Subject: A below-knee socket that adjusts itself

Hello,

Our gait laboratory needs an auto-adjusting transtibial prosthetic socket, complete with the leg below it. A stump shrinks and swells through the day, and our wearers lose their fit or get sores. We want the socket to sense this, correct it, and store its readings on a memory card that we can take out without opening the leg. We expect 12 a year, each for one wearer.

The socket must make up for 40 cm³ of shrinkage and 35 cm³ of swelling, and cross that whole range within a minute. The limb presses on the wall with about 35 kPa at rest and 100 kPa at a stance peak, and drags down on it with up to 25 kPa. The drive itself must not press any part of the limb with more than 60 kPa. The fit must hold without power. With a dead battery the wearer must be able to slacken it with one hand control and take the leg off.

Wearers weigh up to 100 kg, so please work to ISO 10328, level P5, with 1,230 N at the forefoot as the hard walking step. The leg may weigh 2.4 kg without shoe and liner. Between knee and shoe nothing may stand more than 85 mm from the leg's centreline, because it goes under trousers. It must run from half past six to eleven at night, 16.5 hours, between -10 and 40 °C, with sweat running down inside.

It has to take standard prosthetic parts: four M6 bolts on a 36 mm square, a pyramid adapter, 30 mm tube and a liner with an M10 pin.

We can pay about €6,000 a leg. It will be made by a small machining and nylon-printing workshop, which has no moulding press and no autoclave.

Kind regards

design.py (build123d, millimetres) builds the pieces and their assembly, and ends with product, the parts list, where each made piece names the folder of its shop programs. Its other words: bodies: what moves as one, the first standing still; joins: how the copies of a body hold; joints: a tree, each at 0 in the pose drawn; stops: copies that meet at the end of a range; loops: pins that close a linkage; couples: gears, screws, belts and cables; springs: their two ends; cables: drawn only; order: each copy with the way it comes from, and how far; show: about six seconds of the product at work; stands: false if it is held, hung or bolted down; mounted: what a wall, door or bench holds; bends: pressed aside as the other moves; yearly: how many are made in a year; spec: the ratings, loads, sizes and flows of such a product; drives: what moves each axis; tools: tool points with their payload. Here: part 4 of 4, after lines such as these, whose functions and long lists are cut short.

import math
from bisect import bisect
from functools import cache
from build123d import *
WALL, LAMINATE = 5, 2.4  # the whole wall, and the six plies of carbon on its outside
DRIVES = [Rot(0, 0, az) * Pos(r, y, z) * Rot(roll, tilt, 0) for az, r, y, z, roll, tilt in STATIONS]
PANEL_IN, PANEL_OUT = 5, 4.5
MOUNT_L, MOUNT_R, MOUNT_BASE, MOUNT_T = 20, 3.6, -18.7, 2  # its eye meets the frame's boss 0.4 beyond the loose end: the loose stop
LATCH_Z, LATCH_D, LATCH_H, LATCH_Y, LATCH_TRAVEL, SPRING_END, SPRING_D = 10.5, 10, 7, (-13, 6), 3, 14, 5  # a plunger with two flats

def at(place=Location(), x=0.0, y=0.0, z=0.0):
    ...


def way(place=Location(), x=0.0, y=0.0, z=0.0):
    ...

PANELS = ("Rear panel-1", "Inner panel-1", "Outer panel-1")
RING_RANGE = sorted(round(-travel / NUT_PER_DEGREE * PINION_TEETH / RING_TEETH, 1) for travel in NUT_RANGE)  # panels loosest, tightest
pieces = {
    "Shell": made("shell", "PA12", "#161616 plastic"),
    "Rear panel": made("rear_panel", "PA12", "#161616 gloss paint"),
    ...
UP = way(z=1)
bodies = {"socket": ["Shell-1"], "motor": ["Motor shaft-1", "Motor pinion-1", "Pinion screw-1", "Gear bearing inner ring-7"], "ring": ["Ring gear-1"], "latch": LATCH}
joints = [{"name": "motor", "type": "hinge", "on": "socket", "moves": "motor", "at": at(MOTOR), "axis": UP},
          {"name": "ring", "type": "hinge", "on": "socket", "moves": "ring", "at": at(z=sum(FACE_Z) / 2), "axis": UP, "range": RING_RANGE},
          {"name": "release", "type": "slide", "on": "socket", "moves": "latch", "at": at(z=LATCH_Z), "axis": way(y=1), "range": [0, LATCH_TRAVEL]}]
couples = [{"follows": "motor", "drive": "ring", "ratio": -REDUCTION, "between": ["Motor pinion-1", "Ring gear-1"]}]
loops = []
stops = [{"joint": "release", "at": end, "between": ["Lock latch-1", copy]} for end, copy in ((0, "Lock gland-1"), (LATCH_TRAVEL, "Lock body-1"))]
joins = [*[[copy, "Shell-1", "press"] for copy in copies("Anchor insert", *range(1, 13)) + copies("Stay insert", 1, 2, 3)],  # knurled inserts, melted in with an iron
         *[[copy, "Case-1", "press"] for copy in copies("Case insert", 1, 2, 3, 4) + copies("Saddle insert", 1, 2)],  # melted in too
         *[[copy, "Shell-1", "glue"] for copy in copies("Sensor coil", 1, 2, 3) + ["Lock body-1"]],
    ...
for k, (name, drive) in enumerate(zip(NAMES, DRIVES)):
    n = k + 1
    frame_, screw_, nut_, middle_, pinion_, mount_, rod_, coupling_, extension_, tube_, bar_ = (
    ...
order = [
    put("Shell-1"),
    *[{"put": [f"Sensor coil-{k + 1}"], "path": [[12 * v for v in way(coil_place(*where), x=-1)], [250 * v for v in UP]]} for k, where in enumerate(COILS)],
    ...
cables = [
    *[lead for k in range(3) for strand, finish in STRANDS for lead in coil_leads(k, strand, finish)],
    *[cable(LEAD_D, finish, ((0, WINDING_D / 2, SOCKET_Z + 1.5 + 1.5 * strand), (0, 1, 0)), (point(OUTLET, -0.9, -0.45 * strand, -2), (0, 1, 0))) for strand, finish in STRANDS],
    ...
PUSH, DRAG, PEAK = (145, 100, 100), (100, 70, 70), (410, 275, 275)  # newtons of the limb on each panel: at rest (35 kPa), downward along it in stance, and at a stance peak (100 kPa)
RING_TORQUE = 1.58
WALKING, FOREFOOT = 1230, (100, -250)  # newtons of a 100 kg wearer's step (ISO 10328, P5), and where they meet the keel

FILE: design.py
product = {
    "name": "ADAPT2 auto-adjusting transtibial prosthetic socket",
    "yearly": 12,
    "pieces": pieces, "bodies": bodies, "joins": joins, "joints": joints, "couples": couples, "loops": loops, "stops": stops, "order": order,
    "springs": [{"copy": "Lock spring-1", "from": ["latch", at(y=LATCH_Y[1], z=LATCH_Z)], "to": ["socket", at(y=SPRING_END, z=LATCH_Z)]}],
    "cables": cables,
    "bends": [["Liner-1", copy] for copy in PANELS],
    # 0.3 N m x 92 / 15, less the mesh and the ring's friction on its hub. All three panels ask most at the loose end: 685 N on the nuts, 1.36 N m at the ring.
    "drives": [{"joint": "ring", "by": ["Motor flange-1", "Motor shaft-1"], "rated": RING_TORQUE, "peak": 2.1, "speed": 49}],
    "show": [{"move": {"ring": RING_RANGE[0]}, "seconds": 1.5}, {"move": {"ring": RING_RANGE[1]}, "seconds": 3}, {"move": {"ring": 0}, "seconds": 1.5}],
    "tools": [{"on": copy, "at": at(drive, MOUNT_BASE - WALL), "payload_kg": push / 10} for copy, drive, push in zip(PANELS, DRIVES, PUSH)],
    "spec": {"grams": 2200,
             "volts": 7.2, "watts": 1.35, "run_hours": 16.5,
             "work": [{"drive": "ring", "by": "motor", "out": "rear panel.slide", "travel": PANEL_IN + PANEL_OUT, "newtons": sum(PUSH), "rated": 1000 * RING_TORQUE}],  # the three panels move as one
             "loads": [*[{"on": copy, "newtons": newtons, "way": way(drive, **toward), "at": at(drive, MOUNT_BASE - WALL)}
                         for loads, toward in ((PEAK, {"x": 1}), (DRAG, {"z": -1})) for copy, drive, newtons in zip(PANELS, DRIVES, loads)],
                       {"on": "Foot keel-1", "newtons": WALKING, "way": UP, "at": at(x=FOREFOOT[0], z=FOREFOOT[1])}]},
    "stands": False, "mounted": ["Shell-1"],  # worn: it hangs on the limb by the liner's pin, and the limb bears on the shell
}
